# Electric tracked utility wagon

**Who and why**
- Ice fishers and hunters haul heavy gear over snow, ice and rough trails. They buy from outdoor dealers, who also keep spares.
- They need a walk-along electric wagon on rubber tracks that one person leads by hand.

**Load**
- Payload 249 kg; own mass 61.2 kg.
- Load space at least 950 x 550 mm between the sides, its floor no higher than 450 mm.
- Each side comes off without tools.
- Upright places for four fishing rods with 40 mm butts.

**Driving**
- 800 W drive on 48 V; 2 hours of running on a charge.
- Walking pace: 3 to 5 km/h.
- Climbs 10 degrees fully loaded, and stays parked there with the power off.
- Stops within 1 m when the user lets go, fully loaded.
- Can be pulled by hand with a flat battery.

**Size**
- Body and running gear pass a 950 mm gap, also while steering.
- Turns round within 3.5 m.
- At most 1.6 m long when parked, for a pickup bed.
- Clears stumps and ice ridges 100 mm high.

**Surroundings**
- Outdoors from -30 to 40 °C, in snow, slush and spray.

**Must fit**
- Ordinary hand controls for 22.2 mm bars, so that dealers can replace them.

**Business**
- 200 a year, built to order.
- A premium product: buyers pay for a long life, but parts must suit small batches.
- We are a small metalworking shop. There is no money for moulds or casting patterns, and assembly is by hand with ordinary tools.

**Design reasoning**

**1. What the loads are**

The parts add up to about 71 kg, so I size for 320 kg laden.

- Slope: 320 x 9.81 x sin 10° = 545 N. Rolling at 5% of the weight adds 157 N, so the climb needs 702 N.
- Axles: with the cargo centred, about 1,320 N rests on the front and 1,800 N on the rear.
- Twist: with one front wheel hanging, 1,320 N x 340 mm = 450 N m goes into the frame.

**2. Tracks behind, tyres in front, all below the deck**

Four tracks would replace 5 kg of wheels with another 15 kg of track units, and mass is already short. Two driven tracks go at the rear, where most of the weight is. Each has 366 mm between its end rollers and is 127 mm wide: 900 N / (366 x 127) = 19 kPa. Two 330 mm turf tyres steer.

Running gear beside the deck would lower the floor, but the front wheels could not swing. Under the deck, the tyre tops stand at 330 mm and the frame starts at 353 mm. The floor is then at 380 mm.

**3. One king bolt steers the whole axle**

Steered knuckles need two pivots and tie rods. A swivelling beam needs one M16 bolt. The tyres never come nearer to it than 284 mm, and the bolster's corners reach only 270 mm.

Lock is 45 degrees. On the 755 mm wheelbase the outer tyre then draws a circle of 2.95 m; 30 degrees would need 3.8 m. An 8 mm HDPE pad carries the weight between two plates. A stainless sleeve in an acetal bush sets the play, so the nut can be tight.

**4. The frame takes the twist**

A rocking front axle would spare the frame, but adds a second pivot. I keep the axle rigid in roll and make the deck stiff: a 2.5 mm 5052 tray on welded 6061 tubes. The two rails are 38 x 25 x 2 mm, laid flat. Beside the 14.2 mm sleeve holes this leaves 24 mm of upper wall; a 25 mm tube would leave 11. I estimate 120 MPa at the holes, still to be tested.

The 12 mm bolster drops in a V from the rails to the king bolt, and the battery lies in the V. With a wheel hanging, one leg carries 1,600 N at 145 mm from the steering plate's edge: 232 N m on 127 x 12 mm is 76 MPa. The 5052 yields at about 190. An 8 mm bolster would see 170 there, and a weld would soften it to a yield of roughly 90, so it would probably bend. The plate's two 40 mm seams therefore lie at the middle of its long edges. There the other leg's 280 N x 240 mm on 92 x 12 mm is 30 MPa.

**5. One motor, two spur stages, a differential**

At full lock the tracks run on radii of 415 and 1,095 mm, so a solid axle would scrub. Two motors would need a second gear train and controller.

- The motor gives 800 W at 3,000 rpm, or 2.55 N m.
- The sprocket's 12 pockets at 40 mm pitch give 480 mm a turn and a pitch radius of 76.4 mm.
- With two spare packs aboard, 7 kg, the climb needs 717 N. Less than 23.1:1 cannot pull that; more than 28.8:1 falls below 3 km/h. I take 22:92 and 17:97, which is 23.9:1.
- Result: 2.55 x 23.9 x 0.93 = 57 N m, or 740 N, at 3.6 km/h. Twice that pull is available for 10 s, at a lower speed.
- A worm at 70% efficiency would give 670 N even at 28.8:1, which is too little.

The gears are case-hardened 16MnCr5, in grease. The half-shafts are 42CrMo4: 830 N x 89 mm on a 20 mm diameter is 94 MPa at the outer bearing, and 170 with a front wheel hanging.

**6. Tracks that rock**

Each track slides on its half-shaft as a unit and pitches 10 degrees either way, against a stud in an arc slot. Four like HDPE rollers carry the belt. HDPE loosens round a smooth bearing, so each bearing sits in a knurled aluminium cup. Two screws push the rear roller back to tension the belt.

**7. Stopping and holding**

A spring-applied brake of 4 N m on the motor's second shaft end gives 95 N m at the sprockets. The slope needs 545 N x 76.4 mm = 42 N m. A latching lever releases it for pulling by hand.

The hand lever is a dead-man switch: let go, the controller brakes with the motor, then the spring brake shuts. Below 5 °C the pack must not be charged, so a 200 W resistor takes the braking power.

**8. Handle and sides**

The T-bar is a 22.2 mm tube. The handle's foot is tempered steel, because 150 N sideways at 947 mm is 142 N m, about 230 MPa beside the pin hole. Aluminium would crack there in time. Parked, the handle leans on the front wall.

Ten sockets hold four lift-out walls. By weight alone, a jolt in a moving pickup could throw one out, so a 6 mm pin goes through one post of each wall and its socket, and is pulled by hand. The posts have 1 mm of play over 75 mm, so a pinned wall's far end can rise only 13 mm. Four tubes of 47.6 mm bore on the rear wall take the rods.

**9. Wiring**

A 48 V, 13 Ah pack feeds the controller through a 30 A fuse beside the pack and 4 mm² cores. The controller sits in a sealed box inside the rear housing. An eight-core loom runs up inside the handle and unplugs at the tongue.

**Making, at 200 a year**

- Sheet parts: laser-cut and folded, with open corners and bends of one radius per part.
- Frame, walls and axle beam: stock tube, sawn, drilled in jigs and welded.
- Gear case: two halves milled from 6061 block, with pocketed floors and blended lugs for the cutter.
- Shafts, hubs and cups: turned. Gears: hobbed, hardened, then ground in the bore or on the bearing seats.
- Rollers and sprockets: HDPE, turned and milled, so no mould.
- Bought: motor, brake, battery, resistor, belts, wheels, bearings, bevel gears, wall pins and hand controls.

**Assembly and service**

1. Cap the rails, drop in their sleeves, and weld tray, frame and sockets.
2. Join bolster and front axle, add the battery plate, and bolt the unit under the deck.
3. Screw the axle tubes to the gear case's halves from inside, then close the case round the meshed gears; add motor and half-shafts.
4. Add side plates, controller and resistor; bolt the unit up, plug in the leads and close the belly cover.
5. Build each track with its outer plate last; slide on tracks and wheels.
6. Drop in the walls and push in their pins; pin on the handle and join its plug.

The motor comes out with only the belly cover off. A belt is changed by removing the track's outer plate.

**Check against the brief**

- Payload 249 kg: to be tested, above all with a front wheel hanging. By calculation the bolster then sees 76 MPa (1,600 N x 145 mm on 127 x 12 mm) against a yield of about 190. The rails' 120 at the holes compares with about 240, but only 110 beside a weld, so the tray's stitches must keep 30 mm clear. The corner outriggers' welds come within about 25 mm of the end holes, so the stress there has to be checked against the 110.
- Mass 61.2 kg: missed, about 71 kg. The track units take 15 and the transaxle 15. Nothing cheap saves 10 kg, and the spare packs below add 7: will the buyer accept both?
- Load space: met, 1,099 x 642 mm against 950 x 550; floor at 380 mm, limit 450. Small items can slip out through the 85 mm gap under the wall bands; does the buyer want a second band there?
- Sides off without tools: met. One pin is pulled by hand, and the wall lifts out.
- Rods: met, 47.6 mm bore for 40 mm butts.
- 48 V, 800 W: met, by the motor's rating.
- Two hours: missed in soft snow, where 470 N or more leaves under an hour. On firm level ground 624 Wh at an estimated 250 W gives 2.5 h. Cold shortens both; to be tested. Two hours in soft snow take over 1,250 Wh: carry two spare packs, 7 kg. The three hold 1,872 Wh, enough until the cold takes a third; try them at -30 °C.
- Speed: met on the level, 3.6 km/h at rated load and about 4.2 when light, within 3 to 5. Missed on long cold descents with a full load, which the resistor holds to about 2.4 km/h. One of 300 W would allow 3.6, if a heat test shows that the side plate can cool it.
- 10 degree climb: 702 N needed, 717 with the spare packs, and 740 N rated. A 23:91 first stage would give only 700. The 23 N left over rest on a guessed rolling drag, so the pull must be measured on snow. Missed in soft snow: 545 + 470 = 1,015 N, which the motor gives for only 10 s. It takes a stronger motor, or a lower gear and under 3 km/h: which will the buyer have? The climb also needs a grip of 0.39 under the tracks, and 0.56 in soft snow; to be tested.
- Parking on 10 degrees: to be tested on snow, and not safe on ice by the brake alone. The brake has 95 N m against 42, but it acts through the differential, so one slipping track lets the wagon roll. The plates under the front and rear sockets therefore have 12 mm eyes, two at each end, to tie it to an ice screw on the uphill side, where it can't roll onto the user; the hold has to be tested.
- Stopping: about 0.3 m on the level and under 0.8 m down the slope by calculation, if the tracks grip; to be tested. Down icy slopes they will slide: 545 N on 1,800 N takes a grip of 0.30, and rubber on ice has about 0.1. Studs must be worked out.
- Pulling by hand: to be tested. The latched lever frees the brake; fully loaded on the level, the pull is then about 160 N plus the drag of gears and motor.
- Width: met, 825 mm straight and at most 858 mm over the tyres while steering, against 950. The handle swings further out, with the user.
- Turning: 2.95 m by geometry; to be tested on ice, where the front tyres may slip.
- Parked length: met, 1.38 m of 1.6.
- 100 mm obstacles: missed under the gear case, where a 110 mm wide skid hangs at 72 mm. Elsewhere between the wheels and tracks, 113 mm is clear. Raise rear axle and deck 40 mm and leave the rollers where they are: the skid is then at 112 mm and the floor at 420 mm. Belt length and a deeper bolster have to be worked out.
- -30 to 40 °C, snow and spray: missed below about -20 °C, the rest to be tested. Ordinary lithium-ion cells deliver only down to about -20 °C, so the pack needs special cells or a heater. The narrow front tyres will sink before the tracks do; clip-on skis have to be drawn.
- 22.2 mm controls: met, the T-bar has that diameter.
- Long life: not shown. Fatigue at the half-shafts' fillets and the welds, and gear and bearing life, have to be calculated; belt and bush wear needs a long run.
- Cost: not costed; parts and hours have to be priced before release.

**Next**

1. Work out the raised rear axle and deck, and heat-test the 300 W resistor; the model that follows has neither of them, nor the spare packs, studs, skis or pack heater.
2. Hold its release until the axle is raised, all the sums and tests above are done, and the buyer has answered on the mass, the wall gap, the soft-snow climb and on changing packs.

design.py (build123d, millimetres) builds the pieces and their assembly, and ends with product, the parts list, where each made piece names the folder of its shop programs. Its other words: bodies: what moves as one, the first standing still; joins: how the copies of a body hold; joints: a tree, each at 0 in the pose drawn; stops: copies that meet at the end of a range; couples: gears, screws, belts and cables; rolls: how it runs on the floor; cables: drawn only; order: each copy with the way it comes from, and how far; show: about six seconds of the product at work; along: threaded on before the wire is fixed; carries: the load of its use; yearly: how many are made in a year; spec: the ratings, loads, sizes and flows of such a product; drives: what moves each axis; tools: tool points with their payload; tolerances: datums, sizes and fits that matter, by piece. Part 1 of 4:

FILE: design.py
"""Electric tracked utility wagon: turf tyres on a swivelling front axle, rubber tracks on a geared rear axle."""

import math

from build123d import *


X, Y, UP, DOWN = Vector(1, 0, 0), Vector(0, 1, 0), Vector(0, 0, 1), Vector(0, 0, -1)
SIDES = (1, -1)  # left, right
STANDS, HANGS = (Align.CENTER, Align.CENTER, Align.MIN), (Align.CENTER, Align.CENTER, Align.MAX)
PITCH = {3: 0.5, 4: 0.7, 5: 0.8, 6: 1, 8: 1.25, 16: 2}
CLEAR = {3: 3.2, 4: 4.5, 5: 5.5, 6: 6.6, 8: 9, 16: 17}
CLINCH = {5: (6.4, 0.9, 8.7, 2), 8: (10.5, 1.4, 12.7, 5.5)}  # self-clinching nuts: hole, shank's length, body, its height
WASHER = {6: (6.4, 18, 1.6), 8: (8.4, 16, 1.6), 16: (17, 30, 3)}
BEARING = {6001: (12, 28, 8), 6002: (15, 32, 9), 6004: (20, 42, 12), 6906: (30, 47, 9), 6907: (35, 55, 10)}
SLIP, TIGHT, SNUG, EDGE = 0.04, 0.02, 0.01, 0.5  # play of a slip fit, interference of a press fit and under a bearing, lead-in chamfer
SEAT_PLAY = 0.02  # G7 seat in aluminium for an outer ring that stands still: it slides in by hand, and the cold doesn't pinch it
SPRING_PIN_D, FOOT_HOLE = 6, 10  # the undercarriages' screws have room for the scatter of bending and welding

# ---- Deck
DECK_W, DECK_L, DECK_Z, RIM_H, DECK_T, DECK_R = 686, 1143, 378, 41, 2.5, 3
CORNER_GAP, DRAIN_D, DRAIN_IN = 8, 12, 28  # open corners and drains
TUBE, TUBE_WALL = 25, 2
FRAME_Z = DECK_Z - TUBE
RAIL_X, RAIL_FROM, RAIL_TO, RAIL_CAP_T, STRINGER_X = 240, -505, 545, 6, 90  # frame
RAIL_W = 38  # the rails lie flat and are wider than the other tubes: they take the frame's twist past the screws' holes
CROSS_Y = (-180, -22, 137, 335, RAIL_TO - TUBE / 2)
CROSS_L, STRINGER_L = 2 * RAIL_X - RAIL_W, CROSS_Y[0] - TUBE / 2 - RAIL_FROM
FRONT_Y, REAR_Y, AXLE_Z, WHEEL_X = -420, 335, 165, 340
FRONT_BOLT, REAR_BOLT = 40, 130  # half the spacing of the undercarriage screws
DECK_BOLT_Y = (FRONT_Y - FRONT_BOLT, FRONT_Y + FRONT_BOLT, REAR_Y - REAR_BOLT, REAR_Y + REAR_BOLT)
CRUSH_D, CRUSH_HOLE = 14, 14.2  # sleeves that carry the screws' clamp across the tubes
LOOM_X, CLIP_REACH, CLIP_RISE, CLIP_PILOT = 120, 13, 5.8, 3.8

# ---- Sockets and walls
SOCKET, SOCKET_WALL, SOCKET_L, SOCKET_BOLT_Z = 32, 3, 102, 20
END_POST_X, SIDE_POST_Y = 241, 495
OUTRIGGER_T, OUTRIGGER_H, OUTRIGGER_TIP, OUTRIGGER_TAPER = 12, 24, 3, 42  # they lead each socket's moment into a rail
EYE_D, EYE_AT = 12, (40, 11)  # in the front and rear ones, to tie the wagon to an ice screw
BAND_H, BAND_T, BAND_WALL, WALL_TOP, CAP_T = 101.6, 25.4, 1.6, 606, 2
BAND_Z = WALL_TOP - BAND_H / 2
WALL_X, WALL_Y = (DECK_W + SOCKET - TUBE) / 2, (DECK_L + SOCKET - TUBE) / 2
END_BAND_L, SIDE_BAND_L = 2 * (WALL_X - CAP_T), 1084  # a side wall drops in past end walls that lean in their sockets
PLUG_HEAD, POST_Z, POST_RISE = 3, DECK_Z + SOCKET_BOLT_Z + CRUSH_D / 2, 60
POST_L = WALL_TOP - PLUG_HEAD - POST_Z
WALL_PIN_D, WALL_PIN_HOLE, WALL_PIN_L, WALL_PIN_KNOB, WALL_PIN_Z, WALL_PIN_OUT = 6, 7, 38, (16, 12), 75, 35.5  # one for each wall, against jolts; pulled so far, it frees the post and its tip is still in the socket's wall
HOLDER_D, HOLDER_WALL, HOLDER_L, HOLDER_TOP, HOLDER_PITCH = 50.8, 1.6, 250, 725, 192
ROD_STOP_D, ROD_STOP_T, ROD_STOP_DRAIN = 50, 2, 8  # the holder's floor
FACING_H, FACING_T, FACING_R, FACING_LONG, FACING_SHORT, FACING_X = 90, 0.5, 10, 444, 78, 300

# ---- Bolster and battery
BOLSTER_Z, BOLSTER_T, BOLSTER_R, BOLSTER_DEPTH = 251.8, 12, 24, 127
BOLSTER_FLAT, BOLSTER_KNEE, BOLSTER_END = 102, 207, 262
BOLSTER_H = FRAME_Z - BOLSTER_Z
BOLSTER_SLOPE = math.atan2(BOLSTER_H - BOLSTER_T, BOLSTER_KNEE - BOLSTER_FLAT)
BOLSTER_CLIP_AT, BOLSTER_CLIP_IN = 62, 7  # up the leg, in from its front edge
SHELF_W, SHELF_FROM, SHELF_TO, SHELF_T, SHELF_HOLE = 120, -150, 258, 4, 54
SHELF_Z = BOLSTER_Z + BOLSTER_T
SHELF_SCREWS = [(x, y) for x in (-52, 52) for y in (-45, 45)]
CRADLE_SCREWS, FUSE_Y, FUSE_SCREW = (-120, 110, 174), 240, 30
BATTERY_W, BATTERY_L, BATTERY_H, BATTERY_Y, CRADLE_W, CRADLE_H = 90, 360, 88, 34, 70, 16

# ---- Front axle
BEAM, BEAM_WALL, BEAM_L = 32, 6, 520
HEAD_L, HEAD_W, HEAD_H, HEAD_WALL, HEAD_CAP_T = 184, 76.2, 50.8, 3, 3
HEAD_VENT_D, HEAD_VENT_X, HEAD_VENT_Z = 8, 82, 13
HEAD_CLIP_X, HEAD_CLIP_Z = 25, 33
HEAD_Z = AXLE_Z + BEAM / 2
PLATE_L, PLATE_W, PLATE_T, PLATE_R, PAD_T = 190, 100, 6, 10, 8
PAD_Z = BOLSTER_Z - PLATE_T - PAD_T
PLATE_Z = PAD_Z - PLATE_T
KING_D, KING_TUBE_D, KING_TUBE_WALL, KING_TUBE_Z = 16, 24, 3.5, 145  # king bolt
SLEEVE_D, BUSH_D, BUSH_FLANGE_D, BUSH_FLANGE_T, KING_WASHER_D, KING_PLAY = 25, 35, 50, 3, 50, 0.8
SLEEVE_L = PAD_T + PLATE_T + BOLSTER_T + BUSH_FLANGE_T + KING_PLAY
LOCK, STOP_D, STOP_R, STOP_L, STOP_PLAY = 45, 20, 65, 19, 1  # steering stops
TONGUE, TONGUE_WALL, TONGUE_NOSE, TONGUE_SLOT = 38, 4, 35, 62
PIN_Y, PIN_D, PIN_HOLE, PIN_HEAD = -715, 12, 12.2, 16
LOOM_PLUG_Y = -585
PIN_Z = HEAD_Z - TONGUE / 2
TONGUE_L = FRONT_Y - BEAM / 2 - PIN_Y + TONGUE_NOSE
GUSSET_W, GUSSET_L, GUSSET_T, GUSSET_NIB, GUSSET_Z = 55, 125, 3, 8, 160
STUB_FROM, STUB_PIN_X, STUB_BORE, STUB_DEPTH, STUB_D = 195, 210, 25, 68, 24.8
STUB_HOLLOW_D, STUB_HOLLOW = 16, 88  # drilled out from the inner end
STUB_TO, LINCH_D, LINCH_HOLE, WHEEL_WASHER_T = 392, 4, 4.2, 2
TYRE_D, TYRE_W, RIM_D, RIM_LIP_D, RIM_W, WHEEL_HUB_L, TREAD_BLOCKS = 330, 112, 152, 178, 82, 76, 40  # 13 x 5.00-6
LINCH_X = WHEEL_X + WHEEL_HUB_L / 2 + WHEEL_WASHER_T + 0.4 + LINCH_D / 2

# ---- Handle
HANDLE_D, HANDLE_WALL, HANDLE_BEND, HANDLE_R = 38, 2, 25, 152
HANDLE_FROM, HANDLE_LOWER, HANDLE_UPPER, HANDLE_TIP = 42, 500, 470, 52  # from the pin, to the bend's apex, on to the bar, past it
FOOT_D, FOOT_SPIGOT, FOOT_BUSH_D, FOOT_BUSH_L, FOOT_PIN_AT = 28.6, 52, 15, 29.2, 56  # spigot, bush and pin
FOOT_END, FOOT_EDGE, FOOT_HOLLOW_D, FOOT_HOLLOW = 17, 2, 25, 46  # the steel eye keeps its full width past the pin; the spigot is hollow
BAR_D, BAR_WALL, BAR_L, GRIP_D, GRIP_L, CAP_L = 22.2, 3.2, 400, 30, 110, 38  # controls clamp on a 7/8 in bar
ENTRY_AT, ENTRY_D, BOOT_BELOW = 135, 16, 32
SWITCH_X, DISPLAY_X, PERCH_X, THROTTLE_X = -92, -56, 26, 50  # the hand on the left grip holds both lever and throttle
THROTTLE_L, PADDLE_AT, PADDLE_W = 42, 18, 21
LEVER_DIP, LEVER_PIVOT, LEVER_SWING, THROTTLE_SWING = 20, (36, 10), 14, 40
LEAN = math.degrees(math.atan2(-WALL_Y - PIN_Y, WALL_TOP - PIN_Z) - math.asin(HANDLE_D / 2 / math.hypot(-WALL_Y - PIN_Y, WALL_TOP - PIN_Z)))
BEND_FROM = HANDLE_LOWER - HANDLE_R * math.tan(math.radians(HANDLE_BEND / 2))
# Let go, the handle lies on the ground with its bend
HANDLE_SWING = LEAN + 90 + math.degrees(math.atan2(HANDLE_R, BEND_FROM) - math.asin((HANDLE_R + HANDLE_D / 2 - PIN_Z) / math.hypot(HANDLE_R, BEND_FROM)))

# ---- Transaxle, all
M1, Z_MOTOR, Z_WHEEL, M2, Z_PINION, Z_RING, BACKLASH = 1, 22, 92, 1.5, 17, 97, 0.08  # 23.9:1 pulls 740 N at the rated 20 A: laden, with two spare packs, up 10 degrees
RATIO = Z_WHEEL / Z_MOTOR * Z_RING / Z_PINION
COUNTER_AT = M2 * (Z_PINION + Z_RING) / 2
MOTOR_AT = COUNTER_AT + M1 * (Z_MOTOR + Z_WHEEL) / 2
CASE_TILT, CASE_H, CASE_DEPTH, CASE_WALL, CASE_GASKET_T = 45, 50, 37, 5, 0.5
CASE_X = CASE_H + CASE_GASKET_T / 2
CASE_SHIFT = 60  # to the left of the middle, so that motor and brake draw out of the case inside the housing
CASE_ROOM = [(0, 0, 76.5), (COUNTER_AT, 0, 50), (MOTOR_AT, 0, 20)]
LUG_OUT, LUG_R, LUG_BLEND, LUG_H, MOTOR_FLANGE_T = 11.5, 7.5, 9, 12, 8
COUNTER_SEAT, SEAT_RELIEF_D, SEAT_RELIEF, TUBE_SCREW_SINK = 8.1, 22, 1.2, 6.5  # both shafts have 0.7 of end float
CASE_POCKET, CASE_POCKET_R, CASE_RIB, CASE_BOSSES = 7, 9, 7, (42, 20)  # the floor is pocketed between ribs and the bosses of the two seats
DOWEL_D, BREATHER_AT = 6, (MOTOR_AT, 0)
MOTOR_D, MOTOR_L = 115, 160
MOTOR_FLANGE_D, MOTOR_PILOT, MOTOR_PILOT_L, MOTOR_PCD, MOTOR_SHAFT, MOTOR_SHAFT_L = 90, 60, 2.5, 75, 11, 23  # IEC 63 B14 face, with four M5
MOUNT_D, MOUNT_T, MOUNT_SPIGOT_D, MOUNT_SPIGOT, MOUNT_SCREW_R, MOUNT_SCREW_ANGLE = 118, 10, 38, 4, 52, 105  # the motor plate, screwed on from outside the case
PILOT_DEPTH, PINION_WAY, MOTOR_SINK_D, MOTOR_SINK = 3, 28, 10, 5.5
MOTOR_FACE = -CASE_X - MOUNT_T
MOTOR_BACK = MOTOR_FACE - MOTOR_L
BRAKE_D, BRAKE_L, BRAKE_PILOT, BRAKE_PCD, BRAKE_DISC_D, BRAKE_SHAFT_L = 87, 30, 25, 72, 60, 18  # size 06 spring-applied brake: 4 N m; laden on 10 degrees it needs 1.7
RELEASE_L, RELEASE_W, RELEASE_T, RELEASE_GRIP, RELEASE_SWING, RELEASE_SLOT = 145, 10, 3, 37, 25, 8  # its hand release reaches out through the belly cover
RELEASE_AT = MOTOR_BACK - BRAKE_L - RELEASE_T / 2 - 0.5
PINION_HUB_D, PINION_HUB, MOTOR_PINION_L, PINION_BORE = 19, MOTOR_SHAFT_L, 37, MOTOR_SHAFT + 0.03
WHEEL_FROM, WHEEL_W, WHEEL_HUB, WHEEL_BORE, WHEEL_PRESS = -35, 10, 5, 16, 0.04
RING_W, PINION_W, SHOULDER, RING_HOLE_D, RING_HOLE_PCD, RING_HOLE_COUNT = 14, 16, 37, 11, 114, 12
CARRIER_D, CARRIER_BORE, CARRIER_ROOM, CARRIER_RIM, CARRIER_BACK = 74, 62, 30.1, 11, 36
CARRIER_FLANGE_D, CARRIER_FLANGE_T, LID_FLANGE_T, CARRIER_PCD, CARRIER_SCREWS = 100, 8, 8, 88, 6
CROSS_PIN_D, CROSS_PIN_L, DIFF_BUSH_D, DIFF_BUSH_L = 12, 72.6, 23, 10
BEVEL_M, BEVEL_Z, BEVEL_FACE, BEVEL_BACKLASH, SIDE_GEAR_FROM, SIDE_GEAR_TO, SIDE_GEAR_BORE = 2, 20, 8.5, 0.12, 12, 29, 15
SIDE_HUB_D, SIDE_HUB_TO, SIDE_HUB_PLAY, THRUST_D = 25, 35.5, 0.3, 35  # the hub centres the gear and its washer until the shaft is in
AXLE_TUBE_L, AXLE_TUBE_D, AXLE_TUBE_BORE, FLANGE_D, FLANGE_T, FLANGE_PCD = 209, 40, 34, 80, 10, 66  # the mean length of the two tubes
SPIGOT_IN, SPIGOT_OUT, SPIGOT_D, CLIP_GROOVE_D, CLIP_GROOVE_W = 3.9, 9, 52, 44.5, 1.85  # groove to DIN 472
SIDE_X = CASE_X + AXLE_TUBE_L
SHAFT_D, SHAFT_BAR, AXLE_BEARING_X, SHAFT_END = 20, 25, 245, 402
SHAFT_FILLET, ABUTMENT_D, ABUTMENT_L = 1.5, 26, 6  # a ring bridges the fillet, which is larger than the bearing's corner
# Parallel keys to DIN 6885: width, length, floor of the shaft's keyway, roof of the hub's (both from the axis), middle along the shaft
SIDE_KEY, HUB_KEY, WHEEL_KEY, MOTOR_KEY = (5, 20, 4.5, 9.8, 24), (6, 50, 6.5, 12.8, WHEEL_X), (5, 12, 5, 10.3, -27.5), (4, 16, 3, 7.3, MOTOR_FACE + MOTOR_SHAFT_L / 2)
BRAKE_KEY = (4, 12, 3, 7.3, MOTOR_BACK - 11)

# ---- Rear housing and controller, all
SIDE_T, SIDE_R, SIDE_GAP, SIDE_FLANGE, SIDE_TOP_FLANGE, CLINCH_IN = 3, 3, 8, 28, 38, 18
HOUSING_HALF, HOUSING_KNEE, HOUSING_FOOT, HOUSING_FLOOR, BELLY_T, BELLY_R = 190, -4, 115, -47, 1.5, 3
BELLY_WINDOW, SKID_W, SKID_T, SKID_FLOOR, SKID_LAP = (176, 108, 8), 110, 3, -90, 30  # only the gear case hangs lower, over a narrow skid
BELLY_X = SIDE_X + SIDE_T
GROMMET_X, GROMMET_Z, GROMMET_HOLE, BELLY_HOLE = (190, 140), 177, 16, 6.6
BOX_L, BOX_W, BOX_H, BOX_WALL, BOX_FLOOR, BOX_LEDGE, BOX_R, BOX_ROOM_R, BOX_Y, BOX_Z = 212, 121, 40, 12, 4, 8, 6, 9, 52, 107
BOX_MOUNTS = [(x, y * (BOX_W - BOX_WALL) / 2) for x in (-70, 70) for y in SIDES]
REBATE_W, REBATE_H, LID_GASKET_T = 4, 2, 3  # the lid seats on metal, and squeezes the foam by a third inside its screws
LID_SCREWS = [(x, y * (BOX_W - BOX_WALL + REBATE_W) / 2) for x in (-96, 0, 96) for y in SIDES]
LID_T, LID_OVER = 3, 1.5
PORT_D, PORT_PITCH, PORT_Z, PORT_Y, PORT_X = 20, 1.5, 22, (32, 0, -32), 45  # M20 x 1.5 for the sockets of motor, battery and loom, and, underneath, of the resistor
PORT_FLANGE_T, PORT_NOSE_D, PORT_NOSE, LEAD_PLUG_L = 4, 18, 16, 54
BOARD_L, BOARD_W, BOARD_T, BOARD_R, BOARD_MID, BOARD_AT = 136, 90, 1.6, 3, (-12, -2), (34, 2)  # its middle from its origin, its origin in the box
BOARD_SCREWS = [(BOARD_MID[0] + x * 63, BOARD_MID[1] + y * 40) for x in SIDES for y in SIDES]
BOARD_SOCKETS = {"motor": (-71, 20), "battery": (-64, 2), "handle": (-71, -19), "resistor": (6, -15)}
BOARD_SIGNALS = {"cut-out": (-62, -38.5), "pack": (-37, 36), "brake": (6, -41.5)}  # pin 1 of the small upright sockets
HEAT_PAD, HEAT_PAD_AT = (42, 42), (-10, 17)
RESISTOR, RESISTOR_BODY, RESISTOR_FOOT_T, RESISTOR_PITCH, RESISTOR_AT = (165, 60, 30), 135, 2, 152, (97, 105)  # the right side plate is its heat sink

# ---- Tracks
TRACK_W, TRACK_T, TRACK_TREAD, TRACK_LUGS, TRACK_PITCH = 127, 7, 25, 28, 40
DRIVE_LUG_W, DRIVE_LUG_H, DRIVE_LUG_FOOT, DRIVE_LUG_TIP, SPROCKET_TEETH, SPROCKET_T = 32, 12, 22, 12, 12, 30
SPROCKET_R = round(SPROCKET_TEETH * TRACK_PITCH / math.tau - TRACK_T / 2, 1)
POCKET_MOUTH, POCKET_ROOT, POCKET_DEPTH, POCKET_R, SPROCKET_PCD = 23, 14, 14, 4.5, 62
SPROCKET_SLEEVE_D, SPROCKET_HOLE = 10, 10.2  # steel sleeves take the screws' clamp, and drive the plastic with their flanks
IDLER_D, IDLER_L, IDLER_Y, ROAD_Y, IDLER_GROOVE_D, IDLER_GROOVE_W, IDLER_BORE = 96, 70, 183, 68, 60, 36, 26
IDLERS = {"front idler": -IDLER_Y, "front road wheel": -ROAD_Y, "rear road wheel": ROAD_Y, "rear idler": IDLER_Y}  # one roller serves as all four
IDLER_DROP = AXLE_Z - IDLER_D / 2 - TRACK_T - TRACK_TREAD
BOGIE_HALF, BOGIE_T, BOGIE_TOP_R, BOGIE_END_R = 50, 5, 50, 24
TENSION_TRAVEL = (-18, 8)  # right forward, the rear idler leaves 35 of slack: the lugs need 31 to cross its flange
WINDOW_AT, WINDOW = (103, -78), (34, 46, 4)  # a spanner reaches the tension screw and its nut through it
SNOW_WINDOW_Y, SNOW_WINDOW = -76, (92, 44, 12)
ROCK, ROCK_R, ROCK_DIP, ROCK_PIN_D, ROCK_PIN_L, ROCK_PLAY, STOP_PLATE_T, STOP_PLATE_R = 10, 70, 20, 20, 21, 0.6, 10, 22
STUD_D, STUD_L, STUD_THREAD, STUD_HEX, STUD_COLLAR = 16, 40, 27, 30, 10  # the stop is a stud: its shank takes the shear, its collar the moment
STUD_FIT_D, STUD_FIT_L = 17, 9.5  # the shank of a DIN 609 fitted bolt
HUB_HALF, HUB_D, HUB_SHOULDER, HUB_FLANGE_D, HUB_FLANGE_T = 63, 40, 47.8, 80, 10
HUB_PRESS = 0.025  # the aluminium journals shrink 0.023 more than their rings at -30 C; at 20 C this takes 0.014 of the C3 clearance
CUP_D, CUP_FROM, CUP_SEAT, CUP_FLANGE_D, CUP_FLANGE_T, CUP_LIP_D, CUP_PCD = 63, 47, 58, 92, 6, 49, 80
COLLAR_D, TENSION_LUG, TENSION_LUG_Y, TENSION_LUG_PITCH = 20, (14, 32, 20), 129, 20
IDLER_CUP_D, IDLER_CUP_L, IDLER_CUP_BORE, IDLER_PRESS = 38, 19, 28, 0.1  # HDPE lets a smooth ring go at 40 C, so each bearing sits in a cup whose knurl stands 0.4 over this
TENSION_X = BOGIE_HALF - TENSION_LUG[0] / 2


# ---------------------------------------------------------------- drawing aids
def place(at, z=UP, x=None):
    return Location(Plane(Vector(at), x_dir=x, z_dir=z))


def polar(r, angle, centre=(0, 0)):
    return centre[0] + r * math.cos(math.radians(angle)), centre[1] + r * math.sin(math.radians(angle))


def circle_of(pcd, count, start=0, centre=(0, 0)):
    return [polar(pcd / 2, start + 360 * k / count, centre) for k in range(count)]


def drill(d, depth):
    """A hole down from each current location."""
    Cylinder(d / 2, depth, align=HANGS, mode=Mode.SUBTRACT)


def tap(d, depth):
    """A blind thread, with three pitches of core hole under it."""
    drill(d, depth)
    drill(d - PITCH[d], depth + 3 * PITCH[d])


def stepped(start, *steps, bore=False, edge=EDGE):
    """The (r, z) outline of a shaft or bore from its (diameter, end) steps, with every standing edge chamfered."""
    inward, points = edge if bore else -edge, []
    for k, (d, end) in enumerate(steps):
        stands = [not 0 <= n < len(steps) or (steps[n][0] - d) * inward > 0 for n in (k - 1, k + 1)]
        room = [not 0 <= n < len(steps) or abs(steps[n][0] - d) > 2 * edge for n in (k - 1, k + 1)]
        points += [(d / 2 + inward, start), (d / 2, start + edge)] if edge and stands[0] and room[0] else [(d / 2, start)]
        points += [(d / 2, end - edge), (d / 2 + inward, end)] if edge and stands[1] and room[1] else [(d / 2, end)]
        start = end
    return points


def half_section(outside, inside=None):
    """The face that is revolved about z."""
    inside = inside or [(0, outside[0][1]), (0, outside[-1][1])]
    return Face(Wire.make_polygon([(r, 0, z) for r, z in outside + inside[::-1]]))


def tube_section(w, h, wall):
    with BuildSketch() as section:
        Rectangle(w, h)
        Rectangle(w - 2 * wall, h - 2 * wall, mode=Mode.SUBTRACT)
    return section.sketch


def ring_section(d, bore):
    with BuildSketch() as section:
        Circle(d / 2)
        Circle(bore / 2, mode=Mode.SUBTRACT)
    return section.sketch


def bent_section(line, t, r):
    """The edge of a sheet that follows a middle line, bent at inside radius r."""
    points, sides = [Vector(p) for p in line], []
    ways = [(b - a).normalized() for a, b in zip(points, points[1:])]
    for off in (t / 2, -t / 2):
        at, edges = points[0] + UP.cross(ways[0]) * off, []
        for corner, a, b in zip(points[1:], ways, ways[1:]):
            turn, back = math.copysign(1, a.cross(b).Z), (r + t / 2) * math.tan(math.radians(a.get_angle(b)) / 2)
            centre = corner - a * back + UP.cross(a) * turn * (r + t / 2)
            start, end = corner - a * back + UP.cross(a) * off, corner + b * back + UP.cross(b) * off
            edges += [Edge.make_line(at, start), Edge.make_three_point_arc(start, centre + (corner - centre).normalized() * (r + t / 2 - turn * off), end)]
            at = end
        sides.append(edges + [Edge.make_line(at, points[-1] + UP.cross(ways[-1]) * off)])
    return Face(Wire([*sides[0], *sides[1], Edge.make_line(sides[0][0] @ 0, sides[1][0] @ 0), Edge.make_line(sides[0][-1] @ 1, sides[1][-1] @ 1)]))


def flanges_of(corners, gap):
    """Middle, direction, outward normal and length of the flange on each side of a pan."""
    points = [Vector(p) for p in corners]
    return [((a + b) / 2, (b - a).normalized(), (b - a).normalized().cross(UP), (b - a).length - 2 * gap) for a, b in zip(points, points[1:] + points[:1])]


def pan_floor(flanges, back):
    return Face(Wire.make_polygon([mid + way * s * length / 2 - out * back for mid, way, out, length in flanges for s in (-1, 1)]))


def flange_section(flange, t, r, height):
    mid, _, out, _ = flange
    return Plane(mid, x_dir=out, z_dir=out.cross(UP)) * bent_section([(-r - t - 1, t / 2), (-t / 2, t / 2), (-t / 2, height)], t, r)


def wrap(circles, grow=0):
    """The outline of a band drawn anticlockwise round (x, y, r) circles."""
    pairs = list(zip(circles, circles[1:] + circles[:1]))
    normals = [math.degrees(math.atan2(b[1] - a[1], b[0] - a[0]) - math.acos((a[2] - b[2]) / math.dist(a[:2], b[:2]))) for a, b in pairs]
    edges = []
    for (a, b), before, after in zip(pairs, normals[-1:] + normals, normals):
        edges.append(Edge.make_three_point_arc(*(polar(a[2] + grow, before + (after - before) % 360 * f, a) for f in (0, 0.5, 1))))
        edges.append(Edge.make_line(polar(a[2] + grow, after, a), polar(b[2] + grow, after, b)))
    return Face(Wire(edges))


def flank_angle(m, teeth, r, backlash=BACKLASH):
    """Half the angle that an involute tooth takes up at radius r."""
    involute, base = lambda a: math.tan(a) - a, m * teeth / 2 * math.cos(math.radians(20))
    return math.degrees((math.pi * m / 2 - backlash) / (m * teeth) + involute(math.radians(20)) - involute(math.acos(min(base / r, 1))))


def spur_section(m, teeth):
    root, tip, edges = m * (teeth / 2 - 1.25), m * (teeth / 2 + 1), []
    foot = max(m * teeth / 2 * math.cos(math.radians(20)), root + 0.3 * m)
    radii, blend = [foot + (tip - foot) * (k / 5) ** 1.5 for k in range(6)], math.degrees(0.2 * m / root)
    for at in (360 * k / teeth for k in range(teeth)):
        rise, fall = ([polar(root, at + s * (flank_angle(m, teeth, foot) + blend))] + [polar(r, at + s * flank_angle(m, teeth, r)) for r in radii] for s in (-1, 1))
        following = polar(root, at + 360 / teeth - flank_angle(m, teeth, foot) - blend)
        edges += [Edge.make_spline([Vector(p) for p in rise]), Edge.make_three_point_arc(rise[-1], polar(tip, at), fall[-1])]
        edges += [Edge.make_spline([Vector(p) for p in fall]), Edge.make_three_point_arc(fall[0], polar(root, at + 180 / teeth), following)]
    return Face(Wire(edges))


def key_section(key):
    """The outline of a round-ended key, on the floor of its keyway in a shaft along z."""
    width, length, floor, _, middle = key
    with BuildSketch(Plane((floor, 0, middle), x_dir=UP, z_dir=X)) as section:
        SlotOverall(length, width)
    return section.sketch


def keyway(key, length):
    """Broaches a hub along z, towards +x."""
    Box(key[3], key[0], 2 * length, align=(Align.MIN, Align.CENTER, Align.CENTER), mode=Mode.SUBTRACT)


def turned(outside, inside=None):
    with BuildPart() as piece:
        revolve(half_section(outside, inside), Axis.Z)
    return piece.part


def sawn(section, length):
    with BuildPart() as piece:
        extrude(section, length, dir=UP)
    return piece.part


# ---------------------------------------------------------------- deck
DECK_FLANGES = flanges_of([(x * DECK_W / 2, y * DECK_L / 2) for x, y in ((-1, -1), (1, -1), (1, 1), (-1, 1))], CORNER_GAP)
DECK_BOLTS = [(s * RAIL_X, y) for y in DECK_BOLT_Y for s in SIDES]
DRAINS = [(x * (DECK_W / 2 - DRAIN_IN), y * (DECK_L / 2 - DRAIN_IN)) for x in SIDES for y in SIDES]
# Where each socket meets the rim, and the way out: front, rear, left, right, then the two that take the tall posts
SOCKETS = [(Vector(s * END_POST_X, e * DECK_L / 2), Y * e) for e in (-1, 1) for s in SIDES]
SOCKETS += [(Vector(s * DECK_W / 2, y), X * s) for s in SIDES for y in (-SIDE_POST_Y, 0)] + [(Vector(s * DECK_W / 2, SIDE_POST_Y), X * s) for s in SIDES]


def make_deck_tray():
    with BuildPart() as tray:
        extrude(pan_floor(DECK_FLANGES, DECK_R + DECK_T), DECK_T, dir=UP)
        for flange in DECK_FLANGES:
            extrude(flange_section(flange, DECK_T, DECK_R, RIM_H), flange[3] / 2, both=True)
        with Locations(*[(x, y, DECK_T) for x, y in DECK_BOLTS]):
            drill(FOOT_HOLE, DECK_T)
        with Locations(*[(x, y, DECK_T) for x, y in DRAINS]):
            drill(DRAIN_D, DECK_T)
        with Locations(*[place(at + UP * SOCKET_BOLT_Z, out) for at, out in SOCKETS]):
            drill(CLEAR[8], DECK_T)
    return tray.part


def make_frame_rail():
    with BuildPart() as rail:
        extrude(tube_section(TUBE, RAIL_W, TUBE_WALL), RAIL_TO - RAIL_FROM)
        with Locations(*[place((TUBE / 2, 0, y - RAIL_FROM), X) for y in DECK_BOLT_Y]):
            drill(FOOT_HOLE, TUBE)
            drill(CRUSH_HOLE, TUBE_WALL)  # seats the sleeve, which the tray then shuts in
    return rail.part


def make_rail_cap():
    """Closes a rail's end, and leads an outrigger's load into all four of its walls."""
    with BuildPart() as cap:
        Box(TUBE, RAIL_W, RAIL_CAP_T, align=STANDS)
    return cap.part


def crush_sleeve(length, bore):
    return stepped(0, (CRUSH_D, length), edge=0.3), stepped(0, (bore, length), edge=0)


RAIL_SLEEVE, SOCKET_SLEEVE = crush_sleeve(TUBE - TUBE_WALL, FOOT_HOLE), crush_sleeve(SOCKET - SOCKET_WALL - 0.1, CLEAR[8])


def make_rail_sleeve():
    return turned(*RAIL_SLEEVE)


def make_socket_sleeve():
    return turned(*SOCKET_SLEEVE)


def make_outrigger(overhang, eye=True):
    """From under a socket's outer wall in to the rail, which lies the overhang inside the rim."""
    with BuildPart() as outrigger:
        with BuildSketch():
            Polygon((0, 0), (overhang + SOCKET, 0), (overhang + SOCKET, OUTRIGGER_H), (OUTRIGGER_TAPER, OUTRIGGER_H), (0, OUTRIGGER_TIP), align=None)
            if eye:
                with Locations(EYE_AT):
                    Circle(EYE_D / 2, mode=Mode.SUBTRACT)
        extrude(amount=OUTRIGGER_T / 2, both=True)
    return outrigger.part


def make_front_outrigger():
    return make_outrigger(DECK_L / 2 + RAIL_FROM - RAIL_CAP_T)


def make_rear_outrigger():
    return make_outrigger(DECK_L / 2 - RAIL_TO - RAIL_CAP_T)


def make_side_outrigger():
    return make_outrigger((DECK_W - RAIL_W) / 2 - RAIL_X, eye=False)


CLIP_HOLES = [CROSS_L / 2 + s * (LOOM_X + CLIP_REACH) for s in (1, 0, -1)]


def make_cross_member():
    with BuildPart() as member:
        extrude(tube_section(TUBE, TUBE, TUBE_WALL), CROSS_L)
        with Locations(*[place((TUBE / 2, 0, z), X) for z in CLIP_HOLES]):  # for the loom clips and the motor plug; spare ones vent the tube
            drill(CLIP_PILOT, TUBE_WALL)
    return member.part


def make_stringer():
    return sawn(tube_section(TUBE, TUBE, TUBE_WALL), STRINGER_L)


def make_socket():
    with BuildPart() as socket:
        extrude(tube_section(SOCKET, SOCKET, SOCKET_WALL), SOCKET_L)
        with Locations(place((SOCKET / 2, 0, SOCKET_BOLT_Z), X)):
            drill(CLEAR[8], SOCKET_WALL)
        with Locations(place((0, SOCKET / 2, WALL_PIN_Z), Y)):  # for a wall pin; all sockets are drilled in one jig
            drill(CLEAR[WALL_PIN_D], SOCKET)
        with Locations(place((-SOCKET / 2, 0, SOCKET_BOLT_Z), -X)):  # seats the sleeve, which the rim then shuts in
            drill(CRUSH_HOLE, SOCKET_WALL)
    return socket.part


# ---------------------------------------------------------------- walls
BAND_VENT_D, BAND_VENT_IN = 4, 40  # vents the weld and drains the band


def make_band(length):
    with BuildPart() as band:
        extrude(tube_section(BAND_H, BAND_T, BAND_WALL), length)
        with Locations(*[place((BAND_H / 2, 0, z), X) for z in (BAND_VENT_IN, length - BAND_VENT_IN)]):
            drill(BAND_VENT_D, BAND_WALL)
    return band.part


def make_end_band():
    return make_band(END_BAND_L)


def make_side_band():
    return make_band(SIDE_BAND_L)


def make_band_cap():
    with BuildPart() as cap:
        with BuildSketch():
            RectangleRounded(BAND_H, BAND_T, 1)
        extrude(amount=CAP_T)
    return cap.part


def make_post():
    with BuildPart() as post:
        extrude(tube_section(TUBE, TUBE, TUBE_WALL), POST_L)
        with Locations(place((0, TUBE / 2, DECK_Z + WALL_PIN_Z - POST_Z), Y)):
            drill(WALL_PIN_HOLE, TUBE)
    return post.part


def make_wall_pin():
    """Its cord, and the spring balls in its tip, are left out."""
    return turned(stepped(-WALL_PIN_L, (WALL_PIN_D, 0), WALL_PIN_KNOB))


def make_tall_post():
    return sawn(tube_section(TUBE, TUBE, TUBE_WALL), POST_L + POST_RISE)


def make_post_plug():
    with BuildPart() as plug:
        Box(TUBE, TUBE, PLUG_HEAD, align=STANDS)
        chamfer(plug.edges().group_by(Axis.Z)[-1], 1)
        extrude(tube_section(TUBE - 2 * TUBE_WALL, TUBE - 2 * TUBE_WALL, 2), -12)
    return plug.part


def make_rod_holder():
    return sawn(ring_section(HOLDER_D, HOLDER_D - 2 * HOLDER_WALL), HOLDER_L)


def make_rod_stop():
    with BuildPart() as stop:
        extrude(ring_section(ROD_STOP_D, ROD_STOP_DRAIN), ROD_STOP_T)
    return stop.part


def make_facing(length):
    with BuildPart() as facing:
        with BuildSketch():
            RectangleRounded(length, FACING_H, FACING_R)
        extrude(amount=FACING_T)
    return facing.part


def make_long_facing():
    return make_facing(FACING_LONG)


def make_short_facing():
    return make_facing(FACING_SHORT)


# ---------------------------------------------------------------- bolster and battery
BOLSTER_HALF = [(BOLSTER_FLAT, BOLSTER_T / 2), (BOLSTER_KNEE, BOLSTER_H - BOLSTER_T / 2), (BOLSTER_END, BOLSTER_H - BOLSTER_T / 2)]
BOLSTER_LINE = [(-x, z) for x, z in BOLSTER_HALF[::-1]] + BOLSTER_HALF
LEG_WAY, LEG_FACE = Vector(-math.cos(BOLSTER_SLOPE), 0, math.sin(BOLSTER_SLOPE)), Vector(math.sin(BOLSTER_SLOPE), 0, math.cos(BOLSTER_SLOPE))
LEG_CLIP = Vector(-BOLSTER_FLAT, BOLSTER_CLIP_IN - BOLSTER_DEPTH / 2, BOLSTER_T / 2) + LEG_WAY * BOLSTER_CLIP_AT + LEG_FACE * BOLSTER_T / 2


def make_bolster():
    with BuildPart() as bolster:
        extrude(Plane.XZ * bent_section(BOLSTER_LINE, BOLSTER_T, BOLSTER_R), BOLSTER_DEPTH / 2, both=True)
        with Locations((0, 0, BOLSTER_T)):
            drill(BUSH_D, BOLSTER_T)
            with Locations(*SHELF_SCREWS):
                drill(6, BOLSTER_T)
        with Locations((0, 0, BOLSTER_H)), GridLocations(2 * RAIL_X, 2 * FRONT_BOLT, 2, 2):
            drill(FOOT_HOLE, BOLSTER_T)
        with Locations(place(LEG_CLIP, LEG_FACE)):
            drill(CLIP_PILOT, BOLSTER_T)
    return bolster.part


def make_upper_plate():
    sweep_angle = LOCK - math.degrees(STOP_PLAY / STOP_R)
    with BuildPart() as plate:
        with BuildSketch():
            RectangleRounded(PLATE_L, BOLSTER_DEPTH, PLATE_R)
            Circle(BUSH_D / 2 + 0.25, mode=Mode.SUBTRACT)
            for middle in (0, 180):
                SlotArc(Edge.make_three_point_arc(*(polar(STOP_R, middle + s * sweep_angle) for s in (-1, 0, 1))), STOP_D + 2 * STOP_PLAY, mode=Mode.SUBTRACT)
        extrude(amount=PLATE_T)
    return plate.part


KING_BUSH = stepped(1 - BOLSTER_T - PLATE_T, (BUSH_D + 0.1, 0), (BUSH_FLANGE_D, BUSH_FLANGE_T)), stepped(1 - BOLSTER_T - PLATE_T, (SLEEVE_D + 0.3, BUSH_FLANGE_T), bore=True)


def make_king_bush():
    return turned(*KING_BUSH)


def make_battery_plate():
    with BuildPart() as plate:
        with BuildSketch():
            with Locations((0, (SHELF_FROM + SHELF_TO) / 2)):
                RectangleRounded(SHELF_W, SHELF_TO - SHELF_FROM, 15)
            Circle(SHELF_HOLE / 2, mode=Mode.SUBTRACT)
            with Locations(*SHELF_SCREWS):
                Circle(CLEAR[6] / 2, mode=Mode.SUBTRACT)
            with Locations(*[(0, y) for y in CRADLE_SCREWS], *[(s * FUSE_SCREW, FUSE_Y) for s in SIDES]):
                Circle(CLEAR[5] / 2, mode=Mode.SUBTRACT)
        extrude(amount=SHELF_T)
    return plate.part


RAIL_L = 300


def battery_rail(play):
    """The dovetail that the pack slides on, at its front end."""
    return Face(Wire.make_polygon([(s * (w + play), BATTERY_Y + BATTERY_L / 2 - 2 - RAIL_L, z) for s in SIDES for w, z in ((20, 0), (26, 8 + play))[::s]]))


def make_battery_cradle():
    with BuildPart() as cradle:
        with BuildSketch(), Locations((0, BATTERY_Y)):
            RectangleRounded(CRADLE_W, BATTERY_L - 4, 12)
        extrude(amount=CRADLE_H)
        extrude(battery_rail(0).moved(Pos(0, 0, CRADLE_H)), RAIL_L, dir=Y)
        Box(CRADLE_W - 12, 150, CRADLE_H - 1.5, align=STANDS, mode=Mode.SUBTRACT)
        with Locations(*[place((0, y, 0), DOWN) for y in CRADLE_SCREWS]):
            drill(5, 11)
    return cradle.part


def make_battery():
    nose, tail = BATTERY_Y - BATTERY_L / 2, BATTERY_Y + BATTERY_L / 2
    with BuildPart() as pack:
        with BuildSketch(Plane.YZ):
            Polygon((nose, 0), (tail, 0), (tail, 62), (tail - 70, BATTERY_H), (nose + 45, BATTERY_H), (nose, 50), align=None)
        extrude(amount=BATTERY_W / 2, both=True)
        fillet(pack.edges().filter_by(Axis.X).filter_by(lambda e: e.center().Z > 1), 40)
        fillet([e for e in pack.edges() if abs(e.center().X) > 1 and e.center().Z > 1], 14)
        extrude(battery_rail(0.1), RAIL_L + 2, dir=Y, mode=Mode.SUBTRACT)
        with Locations(place((-BATTERY_W / 2, nose + 60, 30), -X)):  # key lock
            drill(18, 1.5)
        with Locations((BATTERY_W / 2, nose + 60, 30)):  # USB outlet
            Box(12, 13, 6, mode=Mode.SUBTRACT)
    return pack.part


def make_fuse_holder():
    with BuildPart() as holder:
        Box(2 * FUSE_SCREW + 14, 20, 10, align=STANDS)
        Box(44, 24, 30, align=STANDS)
        fillet(holder.edges().group_by(Axis.Z)[-1], 3)
        with Locations(*[place((s * FUSE_SCREW, 0, 0), DOWN) for s in SIDES]):
            drill(5, 10)
    return holder.part


# ---------------------------------------------------------------- front axle
KING_TUBE_HOLE = KING_TUBE_D + 0.2


def make_axle_beam():
    with BuildPart() as beam:
        extrude(tube_section(BEAM, BEAM, BEAM_WALL), BEAM_L / 2, both=True)
        with Locations(place((BEAM / 2, 0, 0), X)):
            drill(KING_TUBE_HOLE, BEAM)
        with Locations(*[place((0, 0, s * BEAM_L / 2), UP * s) for s in SIDES]):
            drill(STUB_BORE, STUB_DEPTH)
            with Locations((0, 0, -STUB_DEPTH)):
                Cone(0, STUB_BORE / 2, STUB_BORE / 2 / math.tan(math.radians(59)), align=HANGS, mode=Mode.SUBTRACT)
        with Locations(*[place((BEAM / 2, 0, s * STUB_PIN_X), X) for s in SIDES]):
            drill(SPRING_PIN_D, BEAM)
    return beam.part


def make_steering_head():
    with BuildPart() as head:
        extrude(tube_section(HEAD_H, HEAD_W, HEAD_WALL), HEAD_L / 2, both=True)
        with Locations(place((HEAD_H / 2, 0, 0), X)):
            drill(KING_TUBE_HOLE, HEAD_H)
        with Locations(*[place((HEAD_VENT_Z - HEAD_H / 2, HEAD_W / 2, s * HEAD_VENT_X), Y) for s in SIDES]):
            drill(HEAD_VENT_D, HEAD_WALL)
        with Locations(place((HEAD_CLIP_Z - HEAD_H / 2, HEAD_W / 2, HEAD_CLIP_X), Y)):
            drill(CLIP_PILOT, HEAD_WALL)
    return head.part


def make_head_cap():
    with BuildPart() as cap:
        with BuildSketch():
            RectangleRounded(HEAD_H, HEAD_W, 1)
        extrude(amount=HEAD_CAP_T)
    return cap.part


def make_king_tube():
    return sawn(ring_section(KING_TUBE_D, KING_TUBE_D - 2 * KING_TUBE_WALL), HEAD_Z + HEAD_H - KING_TUBE_Z)


def make_steering_plate(middle_hole, stop_hole, thickness):
    with BuildPart() as plate:
        with BuildSketch():
            RectangleRounded(PLATE_L, PLATE_W, PLATE_R)
            Circle(middle_hole / 2, mode=Mode.SUBTRACT)
            with GridLocations(2 * STOP_R, 0, 2, 1):
                Circle(stop_hole / 2, mode=Mode.SUBTRACT)
        extrude(amount=thickness)
    return plate.part


def make_lower_plate():
    return make_steering_plate(CLEAR[KING_D], STOP_D + 0.3, PLATE_T)


def make_thrust_pad():
    return make_steering_plate(SLEEVE_D + 0.6, STOP_D + 1.5, PAD_T)  # the pad shrinks in the cold


def make_steering_stop():
    with BuildPart() as stop:
        Cylinder(STOP_D / 2, STOP_L, align=STANDS)
    return stop.part


KING_SLEEVE = stepped(0, (SLEEVE_D, SLEEVE_L)), stepped(0, (KING_D + 0.5, SLEEVE_L), bore=True)


def make_king_sleeve():
    return turned(*KING_SLEEVE)


TONGUE_SLOT_W, TONGUE_SLOT_R, TONGUE_PLUG_AT = 29.6, 14, LOOM_PLUG_Y - PIN_Y + TONGUE_NOSE  # round ends lead the steering moment from the cheeks into the tube
TONGUE_SLOTS = {1: TONGUE_SLOT, -1: TONGUE_NOSE + FOOT_END}  # in top and floor: they make the fork, and the handle never levers on the tongue


def make_tongue():
    with BuildPart() as tongue:
        extrude(tube_section(TONGUE, TONGUE, TONGUE_WALL), TONGUE_L)
        for s, length in TONGUE_SLOTS.items():
            with BuildSketch(Plane((s * TONGUE / 2, 0, 0), x_dir=UP, z_dir=X * s)):
                RectangleRounded(2 * length, TONGUE_SLOT_W, TONGUE_SLOT_R)
            extrude(amount=-TONGUE_WALL, mode=Mode.SUBTRACT)
        with Locations(place((TONGUE / 2, 0, TONGUE_PLUG_AT), X)):
            drill(CLIP_PILOT, TONGUE_WALL)
        with Locations(place((0, TONGUE / 2, TONGUE_NOSE), Y)):
            drill(PIN_HOLE, TONGUE)
    return tongue.part


def make_gusset():
    with BuildPart() as gusset:
        with BuildSketch():
            Polygon((GUSSET_NIB, 0), (GUSSET_W, 0), (GUSSET_W, GUSSET_NIB / 2), (GUSSET_NIB / 2, GUSSET_L), (0, GUSSET_L), (0, GUSSET_NIB), align=None)
        extrude(amount=GUSSET_T / 2, both=True)
    return gusset.part


STUB_AXLE = stepped(STUB_FROM, (STUB_D, WHEEL_X - WHEEL_HUB_L / 2), (SHAFT_D - SLIP, STUB_TO))
WHEEL_SPACER_HALF = WHEEL_HUB_L / 2 - BEARING[6004][2]


def make_stub_axle():
    with BuildPart() as stub:
        revolve(half_section(STUB_AXLE), Axis.Z)
        with Locations(place((0, 0, STUB_FROM), DOWN)):
            drill(STUB_HOLLOW_D, STUB_HOLLOW)
        with Locations(place((STUB_D / 2, 0, STUB_PIN_X), X)):
            drill(SPRING_PIN_D, STUB_D)
        with Locations(place((SHAFT_D / 2, 0, LINCH_X), X)):
            drill(LINCH_HOLE, SHAFT_D)
    return stub.part


WHEEL_SPACER = stepped(-WHEEL_SPACER_HALF, (25, WHEEL_SPACER_HALF), edge=0.3), stepped(-WHEEL_SPACER_HALF, (21, WHEEL_SPACER_HALF), edge=0)


def make_wheel_spacer():
    return turned(*WHEEL_SPACER)


def make_tyre():
    crown, half, bead, lip = TYRE_D / 2, TYRE_W / 2, RIM_D / 2, RIM_LIP_D / 2
    with BuildPart() as tyre:
        with BuildSketch(Plane.XZ):
            with BuildLine():
                Polyline((lip, RIM_W / 2), (bead, RIM_W / 2), (bead, RIM_W / 2 - 8), (lip + 2, RIM_W / 2 - 6))
                ThreePointArc((lip, RIM_W / 2), (125, half), (crown - 16, half - 5))
                tread = JernArc((crown, 0), (0, 1), 147, 15)
                TangentArc(tread @ 1, (crown - 16, half - 5), tangent=tread % 1)
                ThreePointArc((lip + 2, RIM_W / 2 - 6), (125, half - 5), (crown - 20, half - 11))
                Polyline((crown - 20, half - 11), (crown - 12, half - 22), (crown - 9, 0))
                mirror(about=Plane.XZ)
            make_face()
            with Locations(*[(crown, z) for z in (-30, -10, 10, 30)]):
                Rectangle(11, 3.5, mode=Mode.SUBTRACT)
        revolve(axis=Axis.Z)
        for rib, (z, length, lean) in enumerate(((-43, 26, 25), (-20, 20, 6), (0, 20, 0), (20, 20, -6), (43, 26, -25))):
            with Locations((0, 0, z)), PolarLocations(crown - abs(lean) / 5, TREAD_BLOCKS, 180 / TREAD_BLOCKS * (0.5 + rib % 2)):
                Box(10, 4, length, rotation=(0, lean, 0), mode=Mode.SUBTRACT)
    return tyre.part

def make_rim():
    bead, lip, seat, hub = RIM_D / 2, RIM_LIP_D / 2, (BEARING[6004][1] - TIGHT) / 2, WHEEL_HUB_L / 2
    half = [(seat - 2, WHEEL_SPACER_HALF), (seat, WHEEL_SPACER_HALF), (seat, hub), (seat + 2.5, hub), (seat + 2.5, 6), (seat + 8, 1.5), (bead - 18, 1.5), (bead - 9, 12), (bead - 1.5, 24),
            (bead - 1.5, RIM_W / 2 + 1.5), (lip - 3, RIM_W / 2 + 2), (lip, RIM_W / 2 + 5), (lip + 1, RIM_W / 2 + 4), (lip - 2, RIM_W / 2), (bead, RIM_W / 2), (bead, 23.5), (bead - 8, 11), (bead - 16, 1)]
    with BuildPart() as rim:
        revolve(half_section(half, [(r, -z) for r, z in half]), Axis.Z)
        with BuildSketch(), PolarLocations(44, 4, 45):  # the bolts that join the pressed halves
            RegularPolygon(6.5, 6, major_radius=False)
        extrude(amount=7, both=True)
        with Locations(place((bead - 12, 0, 8.5), (-0.5, 0, 0.85))):  # valve
            Cylinder(4, 28, align=STANDS)
    return rim.part


def make_wheel_clip():
    """An R-clip: its straight leg goes through the stub axle, its bowed leg springs over it."""
    with BuildPart() as clip:
        with BuildLine(Plane.YZ) as path:
            FilletPolyline((0, -22), (0, 40), (18, 40), (18, 24), (5.5, 12.7), (15, 0), (5.5, -12.7), (13, -22), radius=4)
        with BuildSketch(Plane.XY.offset(-22)):
            Circle(LINCH_D / 2)
        sweep(path=path.wire())
    return clip.part


# ---------------------------------------------------------------- handle
UPPER_WAY = Vector(0, math.sin(math.radians(HANDLE_BEND)), math.cos(math.radians(HANDLE_BEND)))
UPPER_FRONT = X.cross(UPPER_WAY)
HANDLE_APEX = UP * HANDLE_LOWER
BAR_AT = HANDLE_APEX + UPPER_WAY * HANDLE_UPPER
BOOT_AT = BAR_AT - UPPER_WAY * BOOT_BELOW + UPPER_FRONT * HANDLE_D / 2
BAR_HOLE = BAR_D + 0.2


def make_handle_tube():
    with BuildPart() as tube:
        with BuildLine() as path:
            FilletPolyline(UP * HANDLE_FROM, HANDLE_APEX, BAR_AT + UPPER_WAY * HANDLE_TIP, radius=HANDLE_R)
        sweep(Pos(0, 0, HANDLE_FROM) * ring_section(HANDLE_D, HANDLE_D - 2 * HANDLE_WALL), path.wire())
        with Locations(place(BAR_AT + X * HANDLE_D / 2, X)):
            drill(BAR_HOLE, HANDLE_D)
        with Locations(place((HANDLE_D / 2, 0, FOOT_PIN_AT), X)):
            drill(SPRING_PIN_D, HANDLE_D)
        with Locations(place((0, HANDLE_D / 2, ENTRY_AT), Y), place(BOOT_AT, UPPER_FRONT)):
            drill(ENTRY_D, HANDLE_D / 4)
    return tube.part


def make_t_bar():
    return sawn(ring_section(BAR_D, BAR_D - 2 * BAR_WALL), BAR_L)


FOOT_TOP = HANDLE_FROM + FOOT_SPIGOT
HANDLE_FOOT = stepped(-FOOT_END, (FOOT_D, 0), edge=FOOT_EDGE)[:2] + stepped(0, (FOOT_D, HANDLE_FROM - 2), (HANDLE_D - 2 * HANDLE_WALL - 0.3, FOOT_TOP))[2:]


def make_handle_foot():
    with BuildPart() as foot:
        revolve(half_section(HANDLE_FOOT), Axis.Z)
        with Locations((0, 0, FOOT_TOP)):
            drill(FOOT_HOLLOW_D, FOOT_HOLLOW)
        with Locations(place((FOOT_D / 2, 0, 0), X)):
            drill(FOOT_BUSH_D, FOOT_D)
        with Locations(place((HANDLE_D / 2, 0, FOOT_PIN_AT), X)):
            drill(SPRING_PIN_D, HANDLE_D)
    return foot.part


HANDLE_BUSH = stepped(-FOOT_BUSH_L / 2, (FOOT_BUSH_D + 0.05, FOOT_BUSH_L / 2)), stepped(-FOOT_BUSH_L / 2, (PIN_HOLE, FOOT_BUSH_L / 2), bore=True, edge=0.3)


def make_handle_bush():
    return turned(*HANDLE_BUSH)


BAIL_REACH, BAIL_WIRE, BAIL_FROM, BAIL_TO = 44, 2.5, -TONGUE / 2 - 5, TONGUE / 2 + 6
BAIL_SWING = [-126, 107]  # from the handle round to the tongue's underside


def make_hinge_pin():
    with BuildPart() as pin:
        revolve(half_section(stepped(-TONGUE / 2 - 10, (PIN_HEAD, -TONGUE / 2), (PIN_D, TONGUE / 2 + 11), edge=1)), Axis.Z)
        with Locations(*[place((PIN_HEAD / 2, 0, z), X) for z in (BAIL_FROM, BAIL_TO)]):
            drill(BAIL_WIRE, PIN_HEAD)
    return pin.part


def make_pin_bail():
    hook = -PIN_HEAD / 2 - BAIL_WIRE
    with BuildPart() as bail:
        with BuildLine() as path:
            FilletPolyline((hook, 0, BAIL_FROM + 4), (hook, 0, BAIL_FROM), (BAIL_REACH, 0, BAIL_FROM), (BAIL_REACH, 0, BAIL_TO), (-PIN_HEAD / 2, 0, BAIL_TO), radius=2.5)
        with BuildSketch(Plane((hook, 0, BAIL_FROM + 4))):
            Circle(BAIL_WIRE / 2)
        sweep(path=path.wire())
    return bail.part


def make_closed_sleeve(d, bore, length, end, radius):
    with BuildPart() as sleeve:
        with Locations((0, 0, end)):
            Cylinder(d / 2, length, align=HANGS)
        fillet(sleeve.edges().filter_by(GeomType.CIRCLE).sort_by(Axis.Z)[-1], radius)
        drill(round(0.97 * bore, 1), length)  # stretched on
    return sleeve.part


def make_grip():
    return make_closed_sleeve(GRIP_D, BAR_D, GRIP_L, 3, 4)


def make_handle_cap():
    return make_closed_sleeve(HANDLE_D + 3, HANDLE_D, CAP_L, 2, 3)


def make_handle_boot(hole, rise):
    """A moulded boot that is saddled on the handle tube."""
    with BuildPart() as boot:
        with Locations((0, 0, rise)):
            Cylinder(hole / 2 + 7, rise + 9, align=HANGS)
        fillet(boot.edges().filter_by(GeomType.CIRCLE).sort_by(Axis.Z)[-1], min(rise, 8) - 0.5)
        with Locations((0, 0, -HANDLE_D / 2)):
            Cylinder(HANDLE_D / 2, 60, rotation=(0, 90, 0), mode=Mode.SUBTRACT)
        with Locations((0, 0, 1)):
            Cylinder(hole / 2, 6, align=HANGS)
    return boot.part


def make_splitter_boot():
    return make_handle_boot(ENTRY_D, 12)


def make_entry_grommet():
    with BuildPart() as grommet:
        add(make_handle_boot(ENTRY_D, 1.5))
        with Locations((0, 0, 2)):
            drill(ENTRY_D - 3, 10)
    return grommet.part


def make_display():
    with BuildPart() as display:
        with BuildSketch(), Locations((8, -3)):
            RectangleRounded(54, 42, 7)
        extrude(amount=32)
        chamfer(display.edges().group_by(Axis.Z)[0] + display.edges().group_by(Axis.Z)[-1], 1.5)
        Cylinder(BAR_D / 2, 80, mode=Mode.SUBTRACT)
        with Locations((35, 3, 16)):  # screen
            Box(2, 14, 24, mode=Mode.SUBTRACT)
        with Locations(*[place((35, -10, z), X) for z in (7, 16, 25)]):  # power, slower, faster
            Cylinder(3, 3)
    return display.part


def make_throttle_housing():
    with BuildPart() as housing:
        revolve(half_section(stepped(0, (GRIP_D, PADDLE_AT - PADDLE_W / 2 - 0.2), (27, PADDLE_AT + PADDLE_W / 2 + 0.2), (GRIP_D, THROTTLE_L), edge=0), stepped(0, (BAR_D, THROTTLE_L), edge=0)), Axis.Z)
        with Locations((0, -16, 3.5)):  # Hall sensor and clamp
            Box(16, 8, 7)
        with Locations(place((8, -16, 3.5), X)):  # clamp screw
            Cylinder(2.75, 3, align=STANDS)
    return housing.part


def make_throttle_paddle():
    with BuildPart() as paddle:
        with BuildSketch():
            Circle(16)
            with Locations((0, 11)):
                RectangleRounded(18, 20, 3)
            Circle(13.6, mode=Mode.SUBTRACT)
        extrude(amount=PADDLE_W / 2, both=True)
        with Locations((0, 24, 0)):  # arm
            Box(8, 8, 7)
        with BuildSketch(Plane.YZ), Locations((34, 0)):  # thumb pad
            RectangleRounded(14, 28, 3)
        extrude(amount=6, both=True)
    return paddle.part


def make_lever_perch():
    with BuildPart() as perch:
        with BuildSketch():
            Circle(16)
            with Locations((22, 0)):
                RectangleRounded(44, 20, 4)
            Circle(BAR_D / 2, mode=Mode.SUBTRACT)
        extrude(amount=22)
        with Locations((LEVER_PIVOT[0], 0, LEVER_PIVOT[1])):
            Box(26, 10.4, 40, mode=Mode.SUBTRACT)
            Cylinder(2.5, 22, rotation=(90, 0, 0))
        with Locations(place((-6, 12, 11), Y)):  # clamp screw
            Cylinder(4, 7, align=STANDS)
    return perch.part


def make_lever_blade():
    x, z = LEVER_PIVOT
    with BuildPart() as blade:
        with BuildSketch(Plane.XZ):
            with BuildLine():
                Spline((x - 7, z), (x - 3, z + 26), (x + 1, z + 55), (x + 9, z + 105), (x + 18, z + 150))
                Spline((x + 7, z), (x + 9, z + 26), (x + 10, z + 55), (x + 16, z + 105), (x + 26, z + 148))
                ThreePointArc((x - 7, z), (x, z - 7), (x + 7, z))
                ThreePointArc((x + 18, z + 150), (x + 23, z + 153), (x + 26, z + 148))
            make_face()
            with Locations(LEVER_PIVOT):
                Circle(2.55, mode=Mode.SUBTRACT)
        extrude(amount=5, both=True)
    return blade.part


def make_direction_switch():
    with BuildPart() as switch:
        revolve(half_section(stepped(0, (40, 13), (38, 34), (32, 35.5), edge=0), stepped(0, (BAR_D, 35.5), edge=0)), Axis.Z)
        with BuildSketch(Plane.XY.offset(13)), Locations((0, 30)):  # tab: forward or reverse
            SlotOverall(32, 10, rotation=90)
        extrude(amount=21)
        with Locations((0, -20, 17.5)):  # contacts and lead
            Box(26, 10, 35)
        with Locations(*[place((-16, 0, z), -X) for z in (16, 31)]):  # clamp screws
            Cylinder(2.75, 5, align=STANDS)
    return switch.part


# ---------------------------------------------------------------- gear case: x runs from the axle to the motor, z = 0 is the split face
CASE_CIRCLES = CASE_ROOM + CASE_ROOM[1:2]
FLANK = math.degrees(math.acos((CASE_ROOM[0][2] - CASE_ROOM[1][2]) / COUNTER_AT))
